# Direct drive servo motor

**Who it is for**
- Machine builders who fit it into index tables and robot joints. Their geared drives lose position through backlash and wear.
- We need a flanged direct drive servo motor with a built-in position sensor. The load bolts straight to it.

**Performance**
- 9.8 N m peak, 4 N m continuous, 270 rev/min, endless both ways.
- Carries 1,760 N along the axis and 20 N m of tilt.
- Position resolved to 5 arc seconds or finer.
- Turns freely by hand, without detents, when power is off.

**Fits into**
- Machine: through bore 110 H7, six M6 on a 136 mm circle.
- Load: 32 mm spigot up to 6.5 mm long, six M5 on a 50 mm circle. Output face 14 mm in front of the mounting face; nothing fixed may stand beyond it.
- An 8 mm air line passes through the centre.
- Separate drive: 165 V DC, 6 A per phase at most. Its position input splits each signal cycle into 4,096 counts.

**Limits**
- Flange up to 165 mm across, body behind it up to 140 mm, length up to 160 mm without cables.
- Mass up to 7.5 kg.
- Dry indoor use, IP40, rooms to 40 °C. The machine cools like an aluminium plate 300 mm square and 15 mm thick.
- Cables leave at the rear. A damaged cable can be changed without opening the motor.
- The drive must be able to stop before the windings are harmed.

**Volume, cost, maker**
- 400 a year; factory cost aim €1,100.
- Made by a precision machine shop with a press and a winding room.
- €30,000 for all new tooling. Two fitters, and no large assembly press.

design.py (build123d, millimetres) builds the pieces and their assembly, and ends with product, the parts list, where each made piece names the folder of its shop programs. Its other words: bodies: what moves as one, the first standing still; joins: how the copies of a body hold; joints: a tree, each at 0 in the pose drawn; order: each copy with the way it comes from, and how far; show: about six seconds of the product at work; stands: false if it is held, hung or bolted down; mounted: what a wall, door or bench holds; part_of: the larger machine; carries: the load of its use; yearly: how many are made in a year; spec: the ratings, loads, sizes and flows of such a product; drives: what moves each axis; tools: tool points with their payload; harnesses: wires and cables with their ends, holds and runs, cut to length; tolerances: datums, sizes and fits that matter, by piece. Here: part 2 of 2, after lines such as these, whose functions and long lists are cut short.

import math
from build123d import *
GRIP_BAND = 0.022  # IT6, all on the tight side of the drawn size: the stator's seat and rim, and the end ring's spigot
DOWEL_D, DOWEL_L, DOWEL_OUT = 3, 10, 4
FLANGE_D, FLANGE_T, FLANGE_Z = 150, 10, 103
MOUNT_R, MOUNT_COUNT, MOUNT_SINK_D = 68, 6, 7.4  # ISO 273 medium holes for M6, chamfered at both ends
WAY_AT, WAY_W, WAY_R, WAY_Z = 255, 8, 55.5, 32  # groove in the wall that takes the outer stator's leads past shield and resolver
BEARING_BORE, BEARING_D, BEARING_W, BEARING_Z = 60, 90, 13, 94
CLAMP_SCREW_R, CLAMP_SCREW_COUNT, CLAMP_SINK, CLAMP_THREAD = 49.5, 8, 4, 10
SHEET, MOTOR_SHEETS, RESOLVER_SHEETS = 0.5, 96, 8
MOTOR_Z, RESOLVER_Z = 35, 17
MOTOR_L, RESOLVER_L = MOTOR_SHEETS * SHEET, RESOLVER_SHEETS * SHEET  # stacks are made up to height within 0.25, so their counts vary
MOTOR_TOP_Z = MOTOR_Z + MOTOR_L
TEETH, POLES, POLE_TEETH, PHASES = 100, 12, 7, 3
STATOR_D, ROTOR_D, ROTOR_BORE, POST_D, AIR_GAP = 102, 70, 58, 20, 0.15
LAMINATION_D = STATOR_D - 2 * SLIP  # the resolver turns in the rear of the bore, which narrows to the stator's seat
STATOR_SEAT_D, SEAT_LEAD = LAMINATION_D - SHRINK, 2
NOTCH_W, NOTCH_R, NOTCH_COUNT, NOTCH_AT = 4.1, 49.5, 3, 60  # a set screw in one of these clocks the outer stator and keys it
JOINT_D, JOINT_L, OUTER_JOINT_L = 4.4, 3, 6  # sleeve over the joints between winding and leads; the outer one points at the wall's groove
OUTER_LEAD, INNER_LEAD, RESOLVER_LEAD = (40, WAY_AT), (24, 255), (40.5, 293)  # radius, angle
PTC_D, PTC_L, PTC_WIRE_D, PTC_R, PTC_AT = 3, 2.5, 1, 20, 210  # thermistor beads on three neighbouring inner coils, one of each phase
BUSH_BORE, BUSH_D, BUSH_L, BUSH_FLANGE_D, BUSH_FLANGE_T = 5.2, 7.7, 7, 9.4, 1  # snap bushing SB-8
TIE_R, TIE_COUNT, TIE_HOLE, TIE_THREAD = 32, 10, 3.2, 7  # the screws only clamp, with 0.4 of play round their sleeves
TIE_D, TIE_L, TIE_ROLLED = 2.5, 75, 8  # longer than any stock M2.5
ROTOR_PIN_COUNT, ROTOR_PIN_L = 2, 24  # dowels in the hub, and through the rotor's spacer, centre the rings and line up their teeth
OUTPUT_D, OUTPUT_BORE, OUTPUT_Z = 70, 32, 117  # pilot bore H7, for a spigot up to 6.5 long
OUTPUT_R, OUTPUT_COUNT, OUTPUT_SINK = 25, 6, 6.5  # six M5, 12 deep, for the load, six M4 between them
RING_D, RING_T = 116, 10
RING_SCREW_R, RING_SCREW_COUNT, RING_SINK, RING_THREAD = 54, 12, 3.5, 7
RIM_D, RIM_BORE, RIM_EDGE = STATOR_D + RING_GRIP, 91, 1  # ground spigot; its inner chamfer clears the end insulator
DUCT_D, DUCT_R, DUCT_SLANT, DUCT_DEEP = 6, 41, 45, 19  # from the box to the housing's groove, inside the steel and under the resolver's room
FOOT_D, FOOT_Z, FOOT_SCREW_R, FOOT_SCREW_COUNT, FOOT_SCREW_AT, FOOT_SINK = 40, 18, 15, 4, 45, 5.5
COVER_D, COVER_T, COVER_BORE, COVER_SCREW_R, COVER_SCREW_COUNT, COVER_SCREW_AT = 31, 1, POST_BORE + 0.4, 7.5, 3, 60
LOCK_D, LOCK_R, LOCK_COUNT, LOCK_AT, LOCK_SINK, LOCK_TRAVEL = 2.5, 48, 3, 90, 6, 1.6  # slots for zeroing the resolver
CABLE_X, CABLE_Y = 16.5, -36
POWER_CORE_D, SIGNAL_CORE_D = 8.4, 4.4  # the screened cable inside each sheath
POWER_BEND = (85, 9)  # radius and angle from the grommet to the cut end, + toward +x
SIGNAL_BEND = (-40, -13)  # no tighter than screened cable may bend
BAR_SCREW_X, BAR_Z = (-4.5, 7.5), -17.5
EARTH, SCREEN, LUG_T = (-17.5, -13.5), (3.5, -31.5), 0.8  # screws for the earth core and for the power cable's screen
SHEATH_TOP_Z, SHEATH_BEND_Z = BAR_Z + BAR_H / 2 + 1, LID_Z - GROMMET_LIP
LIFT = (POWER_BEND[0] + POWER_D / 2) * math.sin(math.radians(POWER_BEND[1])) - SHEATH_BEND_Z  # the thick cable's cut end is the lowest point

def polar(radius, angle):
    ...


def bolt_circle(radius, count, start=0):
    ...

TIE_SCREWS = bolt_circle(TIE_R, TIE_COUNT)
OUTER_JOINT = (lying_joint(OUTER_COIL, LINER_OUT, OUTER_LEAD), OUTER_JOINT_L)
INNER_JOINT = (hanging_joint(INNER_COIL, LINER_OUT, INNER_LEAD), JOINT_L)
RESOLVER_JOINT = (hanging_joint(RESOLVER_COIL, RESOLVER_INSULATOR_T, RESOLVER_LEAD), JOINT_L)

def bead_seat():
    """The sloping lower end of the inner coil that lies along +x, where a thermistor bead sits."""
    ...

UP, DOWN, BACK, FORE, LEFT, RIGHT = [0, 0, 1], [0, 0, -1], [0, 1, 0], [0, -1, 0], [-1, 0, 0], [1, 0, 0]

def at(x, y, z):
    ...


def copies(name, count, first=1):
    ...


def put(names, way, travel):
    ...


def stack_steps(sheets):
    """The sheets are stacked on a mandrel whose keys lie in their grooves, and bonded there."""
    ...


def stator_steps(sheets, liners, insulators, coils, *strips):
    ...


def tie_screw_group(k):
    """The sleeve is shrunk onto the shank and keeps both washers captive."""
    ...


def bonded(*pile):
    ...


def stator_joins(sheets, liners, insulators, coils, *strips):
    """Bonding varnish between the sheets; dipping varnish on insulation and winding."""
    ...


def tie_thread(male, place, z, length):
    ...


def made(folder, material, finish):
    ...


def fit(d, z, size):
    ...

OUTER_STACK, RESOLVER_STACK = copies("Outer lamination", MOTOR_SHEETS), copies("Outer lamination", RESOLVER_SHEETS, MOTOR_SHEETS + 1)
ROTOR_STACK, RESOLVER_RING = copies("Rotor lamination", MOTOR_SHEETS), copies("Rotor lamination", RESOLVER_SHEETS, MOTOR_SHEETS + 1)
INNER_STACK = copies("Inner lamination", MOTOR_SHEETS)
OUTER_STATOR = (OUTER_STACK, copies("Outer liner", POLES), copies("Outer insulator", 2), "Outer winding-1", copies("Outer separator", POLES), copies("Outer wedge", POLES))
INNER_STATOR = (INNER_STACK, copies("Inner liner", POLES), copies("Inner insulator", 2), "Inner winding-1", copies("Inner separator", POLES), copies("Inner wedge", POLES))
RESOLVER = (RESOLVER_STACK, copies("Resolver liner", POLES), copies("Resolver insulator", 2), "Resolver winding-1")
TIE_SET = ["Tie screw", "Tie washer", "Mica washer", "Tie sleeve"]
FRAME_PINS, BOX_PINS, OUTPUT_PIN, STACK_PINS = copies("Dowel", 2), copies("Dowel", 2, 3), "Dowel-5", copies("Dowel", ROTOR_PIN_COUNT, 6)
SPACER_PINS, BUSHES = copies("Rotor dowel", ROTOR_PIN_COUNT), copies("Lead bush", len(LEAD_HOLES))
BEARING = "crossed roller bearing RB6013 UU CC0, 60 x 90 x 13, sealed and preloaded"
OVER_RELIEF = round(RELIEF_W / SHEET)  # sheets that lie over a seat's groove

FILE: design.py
def leads(copy, stack_z, joint, pins):
    """Where the leads leave a winding's joint sleeve."""
    plane, length = joint
    mouth = plane.offset(length)

    def place(u=0, v=0):
        x, y, z = mouth.from_local_coords((u, v, 0))
        return at(x, y, z + stack_z)
    return {"on": copy, "by": "lead", "at": place(), "out": list(plane.z_dir),
            "pins": {pin: place(*centre) for pin, centre in zip(pins, bolt_circle(JOINT_D / 4, len(pins)))}}


def thermistor_leads():
    tip = bead_seat().offset(PTC_L).origin
    return {"on": "Thermistor-1", "by": "lead", "at": at(*polar(tip.X, PTC_AT), MOTOR_Z + tip.Z), "out": DOWN, "pitch": PTC_WIRE_D, "row": BACK}


def dressed(*via, **cover):
    return {"via": list(via), "dressed": True, **cover}


def in_way(radius, z):
    return at(*polar(radius, WAY_AT), z)


def sealed(lead, bush):
    """Silicone holds the leads in their bush, so that no pull reaches the winding and no slack the rotor."""
    return {"seal": {"by": "glue", "on": bush, "at": at(*polar(*lead), BUSH_L / 2), "along": DOWN}}


def cable_ends(x, bend):
    """A cable is stripped in the box; outside, it is cut off on its way to the drive."""
    radius, angle = bend
    cos, sin = polar(1, angle)
    return {"jacket": {"by": "strip", "at": at(x, CABLE_Y, SHEATH_TOP_Z + 1), "along": DOWN},
            "drive": {"by": "open", "at": at(x + radius * (1 - cos), CABLE_Y, SHEATH_BEND_Z - radius * sin), "out": [-sin, 0, cos]}}


def clamped(x, sheath):
    """The cable clamp squeezes the sheath onto its cable."""
    return {"clamp": {"by": sheath, "at": at(x, CABLE_Y, BAR_Z), "along": DOWN, "after": "Cable clamp-1"}}


def plug(pair, side, **more):
    """One half of a keyed, latching pair in the box: side 1 is the motor's, whose housing goes on after threading, -1 the cable's."""
    kind, place, out, row = pair
    return {"by": kind, "at": at(*place), "out": [side * v for v in out], "row": row, "fitted_in_place": side > 0, "after": "Cable clamp screw-1", **more}


def cores(colours, amps):
    return [[net, net, net, colour, amps] for net, colour in colours.items()]


def lead_wires(colours, end, size, amps, start="coils", first=1):
    return [[net, f"{start}.{net}", f"{end}.{k}", f"{size} PTFE {colour}", amps] for k, (net, colour) in enumerate(colours.items(), first)]


def core_tails(colours, end, size, amps, first=1):
    return lead_wires(colours, end, size, amps, "jacket", first)


FEED_CORES = {"A+": "red", "B+": "white", "C+": "blue"}
SERIES_CORES = {"AM": "orange", "BM": "violet", "CM": "pink"}
RETURN_CORES = {"A-": "brown", "B-": "grey", "C-": "black"}
PTC_CORES = {"T1": "orange", "T2": "violet"}
SIGNAL_CORES = {"RA": "red", "RB": "white", "RC": "blue", "COM": "black"}
# The plug pairs lie at the box's open corner, and their leads let them be drawn out: kind, place, way of the motor's leads, row
OUTER_PLUG = ("Micro-Fit 2x3", (-6.5, -14, -20.5), RIGHT, BACK)
INNER_PLUG = ("Micro-Fit 2x4", (-6.5, -15, -12), RIGHT, BACK)
SIGNAL_PLUG = ("PicoBlade 4", (17, -16, -21), BACK, RIGHT)
PHASE_AMPS, RESOLVER_AMPS, PTC_AMPS = 2.7, 0.02, 0.002  # one phase alone holds the rated torque at a standstill

# The drive unit, with its servo, commutation and power boards, stands in the host's cabinet; the motor has no board.
# Phases A, B, C: 5.2 ohms and one asymmetric bridge each on the drive's 165 V bus, over six cores of the thick cable.
#   Each runs through four outer coils, a link between the cable's two sockets, and the four inner coils that face them.
#   Neighbouring poles are wound opposite ways, and facing poles drive their flux the same way across the rotor.
#   6 A gives 9.8 N m for a few seconds; 2.7 A for a third of the time (1.6 A rms) gives 4 N m and 51 W in the copper, 18 W of it in the inner stator.
#   At 2 rev/s the iron adds about 10 W. The rating holds on a host that cools like an aluminium plate of 300 x 300 x 15:
#   the housing then stands 35 K over the room and the inner coils 27 K over the housing, 102 C in a room of 40 C.
#   Fuse and overload trip are the drive's; the PET insulation limits the windings to class B, 130 C.
# Thermistor: T1 and T2, two cores of the thick cable, to an isolated input of the drive, which trips at 120 C.
# Earth: the ninth core, to a screw of its own in the end ring; housing, box and lid join it by bare threads and screw seats.
# Resolver: the drive's 6 kHz oscillator feeds COM (5 V, 20 mA); RA, RB, RC return to its current inputs over the thin cable.
# The thick cable's screen is earthed at both ends, the thin one's at the drive only, so that it carries no frame current.
# No brake or fan. The host's stop button acts on the drive, which slows the load and drops the bus.
HARNESSES = [
    {"name": "Outer leads", "after": "@rear",
     "ends": {"coils": leads("Outer winding-1", MOTOR_Z, OUTER_JOINT, [*FEED_CORES, *SERIES_CORES]), "plug": plug(OUTER_PLUG, 1, mates="Power cable.outer")},
     "holds": {"seal": {"by": "glue", "on": "End ring-1", "at": in_way(DUCT_R + 3, 3), "along": [*polar(-1, WAY_AT), -1]}},
     "runs": [dressed("coils", 37, in_way(50, 29), in_way(53.2, 25), in_way(53.2, 13), "seal", cover="sleeve"),
              dressed("seal", 52, in_way(DUCT_R - 1, -2), at(-8, -39, -7), at(-2, -39, -10), at(3, -35, -10), at(5, -27, -10),
                      at(5.8, -21.5, -13), at(6.3, -17.5, -17), at(5, -15, -19.5), "plug", cover="sleeve")],
     "wires": lead_wires(FEED_CORES | SERIES_CORES, "plug", "AWG22", PHASE_AMPS)},
    {"name": "Inner leads", "after": "@inner stator",
     "ends": {"coils": leads("Inner winding-1", MOTOR_Z, INNER_JOINT, [*SERIES_CORES, *RETURN_CORES]), "ptc": thermistor_leads(), "plug": plug(INNER_PLUG, 1, mates="Power cable.inner")},
     "holds": {"fork": {"at": at(*polar(*INNER_LEAD), RING_T + 3), "along": DOWN}, **sealed(INNER_LEAD, BUSHES[0])},
     "runs": [dressed("coils", 14, "fork"), dressed("ptc", 24, at(*polar(22, 235), 21), "fork"),
              dressed("fork", 10, "seal"), dressed("seal", 32, at(-6, -22, -4), at(-4, -17, -4), at(2, -13, -4), at(6, -13, -7), at(6, -14, -10), "plug")],
     "wires": [*lead_wires(SERIES_CORES | RETURN_CORES, "plug", "AWG22", PHASE_AMPS),
               *[[net, f"ptc.{k}", f"plug.{2 * PHASES + k}", "AWG26 PTFE yellow", PTC_AMPS] for k, net in enumerate(PTC_CORES, 1)]]},
    {"name": "Power cable", "after": "Power sheath-1",
     "ends": {"outer": plug(OUTER_PLUG, -1, mates="Outer leads.plug"), "inner": plug(INNER_PLUG, -1, mates="Inner leads.plug"),
              "earth": {"on": "End ring-1", "by": "ring M3", "at": at(*EARTH, 0), "out": FORE, "row": DOWN},
              "screen": {"on": "End ring-1", "by": "ring M3", "at": at(*SCREEN, 0), "out": LEFT, "row": DOWN}, **cable_ends(-CABLE_X, POWER_BEND)},
     "holds": {"fork": {"at": at(-18.5, -25, -7.5), "along": [0, -3, 2]}, **clamped(-CABLE_X, "Power sheath-1")},
     "runs": [dressed("outer", 19, "fork"), dressed("inner", 13, at(-17.6, -16.2, -11.6), at(-18.8, -19.5, -10.5), "fork"),
              dressed("fork", 16, at(-17.5, -30.5, -5), at(-16.7, -34.5, -6.5), "jacket"),
              ["earth", 20, "jacket"], ["screen", 19, "jacket"], ["jacket", 4.5, "clamp", 22, "drive"]],
     "wires": [*core_tails(FEED_CORES, "outer", "0.5 mm2", PHASE_AMPS), *core_tails(RETURN_CORES, "inner", "0.5 mm2", PHASE_AMPS, PHASES + 1),
               *core_tails(PTC_CORES, "inner", "0.5 mm2", PTC_AMPS, 2 * PHASES + 1),
               *[[net, f"outer.{PHASES + k}", f"inner.{k}", f"AWG22 PTFE {colour}", PHASE_AMPS] for k, (net, colour) in enumerate(SERIES_CORES.items(), 1)],
               ["PE", "jacket.PE", "earth.1", "0.5 mm2 PTFE green-yellow"], ["SCREEN", "jacket.SCREEN", "screen.1", "0.5 mm2 PTFE green"]],
     "cables": [{"kind": "9x0.5 screened cable black", "d": POWER_CORE_D, "from": "jacket", "to": "drive",
                 "cores": [*cores(FEED_CORES | RETURN_CORES, PHASE_AMPS), *cores(PTC_CORES, PTC_AMPS), ["PE", "PE", "PE", "green-yellow"]]}]},
    {"name": "Resolver leads", "after": "@resolver",
     "ends": {"coils": leads("Resolver winding-1", RESOLVER_Z, RESOLVER_JOINT, list(SIGNAL_CORES)), "plug": plug(SIGNAL_PLUG, 1, mates="Resolver cable.plug")},
     "holds": sealed(RESOLVER_LEAD, BUSHES[1]),
     "runs": [dressed("coils", 9, "seal"), dressed("seal", 50, at(16, -35, -3.5), at(17, -14, -3.5), at(17, -10, -8), at(17, -10, -18), "plug", cover="twisted")],
     "wires": lead_wires(SIGNAL_CORES, "plug", "AWG26", RESOLVER_AMPS)},
    {"name": "Resolver cable", "after": "Signal sheath-1",
     "ends": {"plug": plug(SIGNAL_PLUG, -1, mates="Resolver leads.plug"), **cable_ends(CABLE_X, SIGNAL_BEND)},
     "holds": clamped(CABLE_X, "Signal sheath-1"),
     "runs": [dressed("plug", 28, at(17, -22.5, -18), at(17, -23, -12), at(17, -28, -8), at(16.5, -34, -8), "jacket", cover="twisted"), ["jacket", 4.5, "clamp", 18, "drive"]],
     "wires": core_tails(SIGNAL_CORES, "plug", "0.14 mm2", RESOLVER_AMPS),
     "cables": [{"kind": "4x0.14 screened cable black", "d": SIGNAL_CORE_D, "from": "jacket", "to": "drive", "cores": cores(SIGNAL_CORES, RESOLVER_AMPS)}]},
]

product = {
    "name": "Direct drive servo motor",
    "yearly": 400,
    "pieces": {
        "Housing": made("housing", "aluminium 6061-T6", "aluminium"),
        "End ring": made("end_ring", "steel C45", "blackened steel"),
        "Centre post": made("centre_post", "aluminium 6061-T6", "aluminium"),
        "Hub": made("hub", "steel C45", "blackened steel") | {"threads": [tie_thread(False, place, MOTOR_TOP_Z, TIE_THREAD) for place in TIE_SCREWS]},
        "Output ring": made("output_ring", "steel C45", "nickel"),
        "Bearing clamp": made("bearing_clamp", "steel C45", "blackened steel"),
        "Outer lamination": made("outer_lamination", "electrical steel M400-50A", "steel"),
        "Inner lamination": made("inner_lamination", "electrical steel M400-50A", "steel"),
        "Rotor lamination": made("rotor_lamination", "electrical steel M400-50A", "steel"),
        "Outer liner": made("outer_liner", "PET", "#efe6c8 plastic"),
        "Inner liner": made("inner_liner", "PET", "#efe6c8 plastic"),
        "Resolver liner": made("resolver_liner", "PET", "#efe6c8 plastic"),
        "Outer insulator": made("outer_insulator", "PET", "#efe6c8 plastic"),
        "Inner insulator": made("inner_insulator", "PET", "#efe6c8 plastic"),
        "Resolver insulator": made("resolver_insulator", "PET", "#efe6c8 plastic"),
        "Outer wedge": made("outer_wedge", "PET", "#efe6c8 plastic"),
        "Inner wedge": made("inner_wedge", "PET", "#efe6c8 plastic"),
        "Outer separator": made("outer_separator", "PET", "#efe6c8 plastic"),
        "Inner separator": made("inner_separator", "PET", "#efe6c8 plastic"),
        "Rotor end ring": made("rotor_end_ring", "stainless steel 304", "stainless steel"),
        "Rotor spacer": made("rotor_spacer", "stainless steel 304", "stainless steel"),
        "Tie screw": made("tie_screw", "stainless steel 304", "stainless steel") | {"threads": [tie_thread(True, (0, 0), -TIE_L, TIE_ROLLED)]},
        "Resolver spacer": made("resolver_spacer", "aluminium 6061-T6", "aluminium"),
        "Shield": made("shield", "mild steel S235", "zinc steel"),
        "Dust cover": made("dust_cover", "aluminium 5052-H32", "aluminium"),
        "Junction box": made("junction_box", "aluminium 6061-T6", "aluminium"),
        "Cable clamp": made("cable_clamp", "aluminium 6061-T6", "aluminium"),
        "Lid": made("lid", "aluminium 5052-H32", "aluminium"),
        "Nameplate": made("nameplate", "aluminium 1050-H14", "aluminium"),
        # Only the windings' wire is bought: the maker winds it onto the stacks
        "Outer winding": {"bought": "enamelled copper wire 0.5 class F, 12 stator coils of 70 turns, 6 A peak", "material": "copper", "finish": "copper", "grams": 210},
        "Inner winding": {"bought": "enamelled copper wire 0.5 class F, 12 stator coils of 40 turns, 6 A peak", "material": "copper", "finish": "copper", "grams": 110},
        "Resolver winding": {"bought": "enamelled copper wire 0.2 class F, 12 resolver coils of 130 turns", "material": "copper", "finish": "copper", "grams": 14},
        "Thermistor": {"bought": "PTC thermistor triplet DIN 44082, 120 C, insulated for 2.5 kV, with PTFE leads", "material": "PET", "finish": "grey plastic", "grams": 0.3},
        "Tie sleeve": {"bought": "PTFE heat-shrink sleeving, 2.8 x 2.5 as shrunk", "material": "PTFE", "finish": "white plastic", "grams": 0.18},
        "Tie washer": {"bought": "small washer DIN 433 A2, 2.7 x 5 x 0.5", "material": "stainless steel 304", "finish": "stainless steel", "grams": 0.055},
        "Mica washer": {"bought": "mica insulating washer 2.7 x 5 x 0.3", "material": "mica", "finish": "#b9a77c plastic", "grams": 0.012},
        "Bearing inner ring": {"bought": BEARING, "material": "bearing steel 100Cr6", "finish": "steel", "grams": 140},
        "Bearing outer ring": {"bought": BEARING, "material": "bearing steel 100Cr6", "finish": "steel", "grams": 160},
        "Lead bush": {"bought": "nylon snap bushing SB-8, bore 5.2, hole 7.8, panel to 3.2", "material": "PA6", "finish": "white plastic", "grams": 0.25},
        "Power grommet": {"bought": "rubber grommet, bore 12, hole 14, panel 1", "material": "rubber CR", "finish": "black rubber", "grams": 0.3},
        "Signal grommet": {"bought": "rubber grommet, bore 7, hole 9, panel 1", "material": "rubber CR", "finish": "black rubber", "grams": 0.2},
        "Power sheath": {"bought": "neoprene cable sleeving 12 x 8.5", "material": "rubber CR", "finish": "black rubber", "grams": 2},
        "Signal sheath": {"bought": "neoprene cable sleeving 7.5 x 4.5", "material": "rubber CR", "finish": "black rubber", "grams": 0.9},
        "Output screw": {"bought": "ISO4762 M4x12"},
        "Bearing clamp screw": {"bought": "ISO4762 M4x12"},
        "Post screw": {"bought": "ISO4762 M4x12", "finish": "blackened steel"},
        "End ring screw": {"bought": "ISO4762 M3x12", "finish": "blackened steel"},
        "Resolver screw": {"bought": "ISO4762 M2.5x20", "finish": "blackened steel"},
        "Box screw": {"bought": "ISO4762 M3x20", "finish": "blackened steel"},
        "Cable clamp screw": {"bought": "ISO4762 M3x25", "finish": "zinc steel"},
        "Earth screw": {"bought": "ISO4762 M3x6", "finish": "zinc steel"},
        "Earth washer": {"bought": "serrated lock washer DIN 6798 A, 3.2 x 6 x 0.4", "material": "spring steel", "finish": "zinc steel", "grams": 0.06},
        "Lid screw": {"bought": "ISO7045 M2.5x6", "finish": "zinc steel"},
        "Cover screw": {"bought": "ISO4762 M2.5x6", "finish": "zinc steel"},
        "Stator set screw": {"bought": "ISO4026 M4x6"},
        "Dowel": {"bought": f"ISO2338 {DOWEL_D}x{DOWEL_L}"},
        "Rotor dowel": {"bought": f"ISO2338 {DOWEL_D}x{ROTOR_PIN_L}", "material": "stainless steel 303", "finish": "stainless steel"},
    },
    "bodies": {
        "stator": ["Housing-1"],
        "rotor": ["Hub-1", "Output ring-1", "Bearing inner ring-1", "Rotor spacer-1", "Rotor end ring-1", OUTPUT_PIN, *STACK_PINS, *SPACER_PINS,
                  *ROTOR_STACK, *RESOLVER_RING, *[copy for name in TIE_SET for copy in copies(name, TIE_COUNT)], *copies("Output screw", OUTPUT_COUNT)],
    },
    # Every screw but the earth screws, which have lock washers, is set with removable thread locker; that is not listed as a join
    "joins": [
        *stator_joins(*OUTER_STATOR), *stator_joins(*INNER_STATOR), *stator_joins(*RESOLVER),
        *bonded(*ROTOR_STACK), *bonded(*RESOLVER_RING),
        *[[sheet, "Housing-1", "press"] for sheet in OUTER_STACK[:-OVER_RELIEF]],  # a shrink fit: the stack drops into a housing warmed to 120 C
        *[[sheet, "Centre post-1", "glue"] for sheet in INNER_STACK[OVER_RELIEF:]],
        ["End ring-1", "Housing-1", "press"],
        *[[pin, "End ring-1", "press"] for pin in FRAME_PINS + BOX_PINS],
        *[[pin, "Hub-1", "press"] for pin in (OUTPUT_PIN, *STACK_PINS)],
        *[[pin, "Rotor spacer-1", "glue"] for pin in SPACER_PINS],  # retaining compound for 175 C, with activator
        *[[bush, "End ring-1", "snap"] for bush in BUSHES],
        ["Thermistor-1", "Inner winding-1", "glue"],
        ["Nameplate-1", "Housing-1", "glue"],
        ["Power sheath-1", "Cable clamp-1", "clamp"], ["Signal sheath-1", "Cable clamp-1", "clamp"],
        ["Power grommet-1", "Lid-1", "snap"], ["Signal grommet-1", "Lid-1", "snap"],
    ],
    "tolerances": {
        "Housing": {"features": [fit(STATOR_SEAT_D, MOTOR_Z + MOTOR_L / 2, [-GRIP_BAND, 0]),
                                 fit(STATOR_D, (RING_T + RESOLVER_Z) / 2, "H6"), fit(BEARING_D, BEARING_Z + BEARING_W / 2, "H6")]},
        "Outer lamination": {"features": [fit(LAMINATION_D, SHEET / 2, [0, GRIP_BAND])]},
        "End ring": {"features": [fit(RIM_D, (RING_T + RESOLVER_Z) / 2, [0, GRIP_BAND])]},
    },
    "joints": [{"name": "output", "type": "hinge", "on": "stator", "moves": "rotor", "at": at(0, 0, BEARING_Z + BEARING_W / 2), "axis": UP}],
    "drives": [{"joint": "output", "by": ["Outer winding-1", ROTOR_STACK[MOTOR_SHEETS // 2]], "rated": 4, "peak": 9.8, "speed": 1620, "brake": False}],  # rated: bolted to its host
    "tools": [{"on": "Output ring-1", "at": at(0, 0, OUTPUT_Z), "payload_kg": 180}],
    "harnesses": HARNESSES,
    "order": [
        {"put": ["Housing-1"]},
        {"group": "outer stator", "steps": stator_steps(*OUTER_STATOR)},
        put("@outer stator", DOWN, 90),
        put("Stator set screw-1", [*polar(1, NOTCH_AT), 0], 15),  # run in part way beforehand, it guides the stack by its notch
        {"group": "inner stator", "steps": [*stator_steps(*INNER_STATOR), put("Thermistor-1", DOWN, 15)]},
        {"group": "resolver", "steps": stator_steps(*RESOLVER)},
        {"group": "rear", "steps": [
            {"put": ["End ring-1"]},
            put(FRAME_PINS, UP, 20),
            put(BOX_PINS + BUSHES, DOWN, 20),
            put("Centre post-1", UP, 25),
            put(copies("Post screw", FOOT_SCREW_COUNT), DOWN, 25),
            put("@inner stator", UP, 90),  # its teeth are ground only now, true to the end ring's spigot and seating face
            put("@resolver", UP, 105),
            put("Resolver spacer-1", UP, 95),
            put("Shield-1", UP, 95),
            put(copies("Resolver screw", LOCK_COUNT), DOWN, 35)]},
        # Without the rotor the stators pass with 6 a side. With the end ring 30 short of home, the outer leads,
        # which hang 60 out of the housing's groove, are passed through its duct in plain view and drawn along from behind.
        put("@rear", DOWN, 105),
        put(copies("End ring screw", RING_SCREW_COUNT), DOWN, 25),
        # The rotor's sheets go over two pins of the mandrel, all with their slot on one side
        {"group": "rotor stack", "steps": stack_steps(ROTOR_STACK)},
        {"group": "resolver ring", "steps": stack_steps(RESOLVER_RING)},
        {"group": "rotor spacer", "steps": [{"put": ["Rotor spacer-1"]}, put(SPACER_PINS, UP, 25)]},
        *[tie_screw_group(k + 1) for k in range(TIE_COUNT)],
        {"group": "rotor", "steps": [
            {"put": ["Hub-1"]},
            put(STACK_PINS, DOWN, 15),
            put(OUTPUT_PIN, UP, 15),
            put("@rotor stack", DOWN, 10),
            put("@rotor spacer", DOWN, 10),
            put("@resolver ring", DOWN, 10),
            put("Rotor end ring-1", DOWN, 10),
            *[put(f"@tie screw {k + 1}", DOWN, 85) for k in range(TIE_COUNT)],  # the rings are then ground on their hub, true to the bearing seat
            put(["Bearing inner ring-1", "Bearing outer ring-1"], UP, 25),
            put("Output ring-1", UP, 20),
            put(copies("Output screw", OUTPUT_COUNT), UP, 25)]},
        # The rotor is carried by an arbor in its pilot bore, whose nose runs in the post's reamed bore before the teeth meet
        put("@rotor", UP, 110),
        put("Bearing clamp-1", UP, 20),
        put(copies("Bearing clamp screw", CLAMP_SCREW_COUNT), UP, 25),
        # The resolver screws are tightened only now: direct current in one phase holds the rotor, and the resolver is turned to zero
        put("Dust cover-1", UP, 15),
        put(copies("Cover screw", COVER_SCREW_COUNT), UP, 20),
        put("Junction box-1", DOWN, 15),
        put(copies("Box screw", 2), DOWN, 40),
        put(["Power sheath-1", "Signal sheath-1"], DOWN, 20),
        {"group": "earth screw", "steps": [{"put": ["Earth screw-1"]}, put("Earth washer-1", UP, 10)]},
        put("@earth screw", DOWN, 40),
        {"group": "screen screw", "steps": [{"put": ["Earth screw-2"]}, put("Earth washer-2", UP, 10)]},
        put("@screen screw", DOWN, 40),
        put("Cable clamp-1", BACK, 35),
        put(copies("Cable clamp screw", 2), BACK, 45),
        {"group": "lid", "steps": [{"put": ["Lid-1"]}, put(["Power grommet-1", "Signal grommet-1"], DOWN, 10)]},
        put("@lid", DOWN, 35),
        put(copies("Lid screw", 4), DOWN, 15),
        put("Nameplate-1", FORE, 30),
    ],
    "show": [
        {"move": {"output": 90}, "seconds": 0.8}, {"move": {"output": 180}, "seconds": 0.8},
        {"move": {"output": 270}, "seconds": 0.8}, {"move": {"output": 360}, "seconds": 0.8},
        {"move": {"output": 0}, "seconds": 2.8},
    ],
    "carries": [{"on": ["Output ring-1"], "newtons": 1760}],
    "stands": False,
    "mounted": ["Housing-1"],  # by six M6 screws of the host's
    "part_of": "index table or robot joint",
    "spec": {
        "size": [FLANGE_D, FLANGE_D, round(LIFT + OUTPUT_Z)],
        "grams": 6500,
        "ip": 40,  # dry indoor use
        "mates": [["Housing-1", f"PCD {2 * MOUNT_R}"], ["Output ring-1", f"PCD {2 * OUTPUT_R}"]],
        "loads": [{"joint": "output", "newton_metres": 9.8},
                  {"on": "Output ring-1", "newtons": 800, "way": DOWN, "at": at(0, OUTPUT_R, OUTPUT_Z)}],  # 20 N m of tilt
    },
}
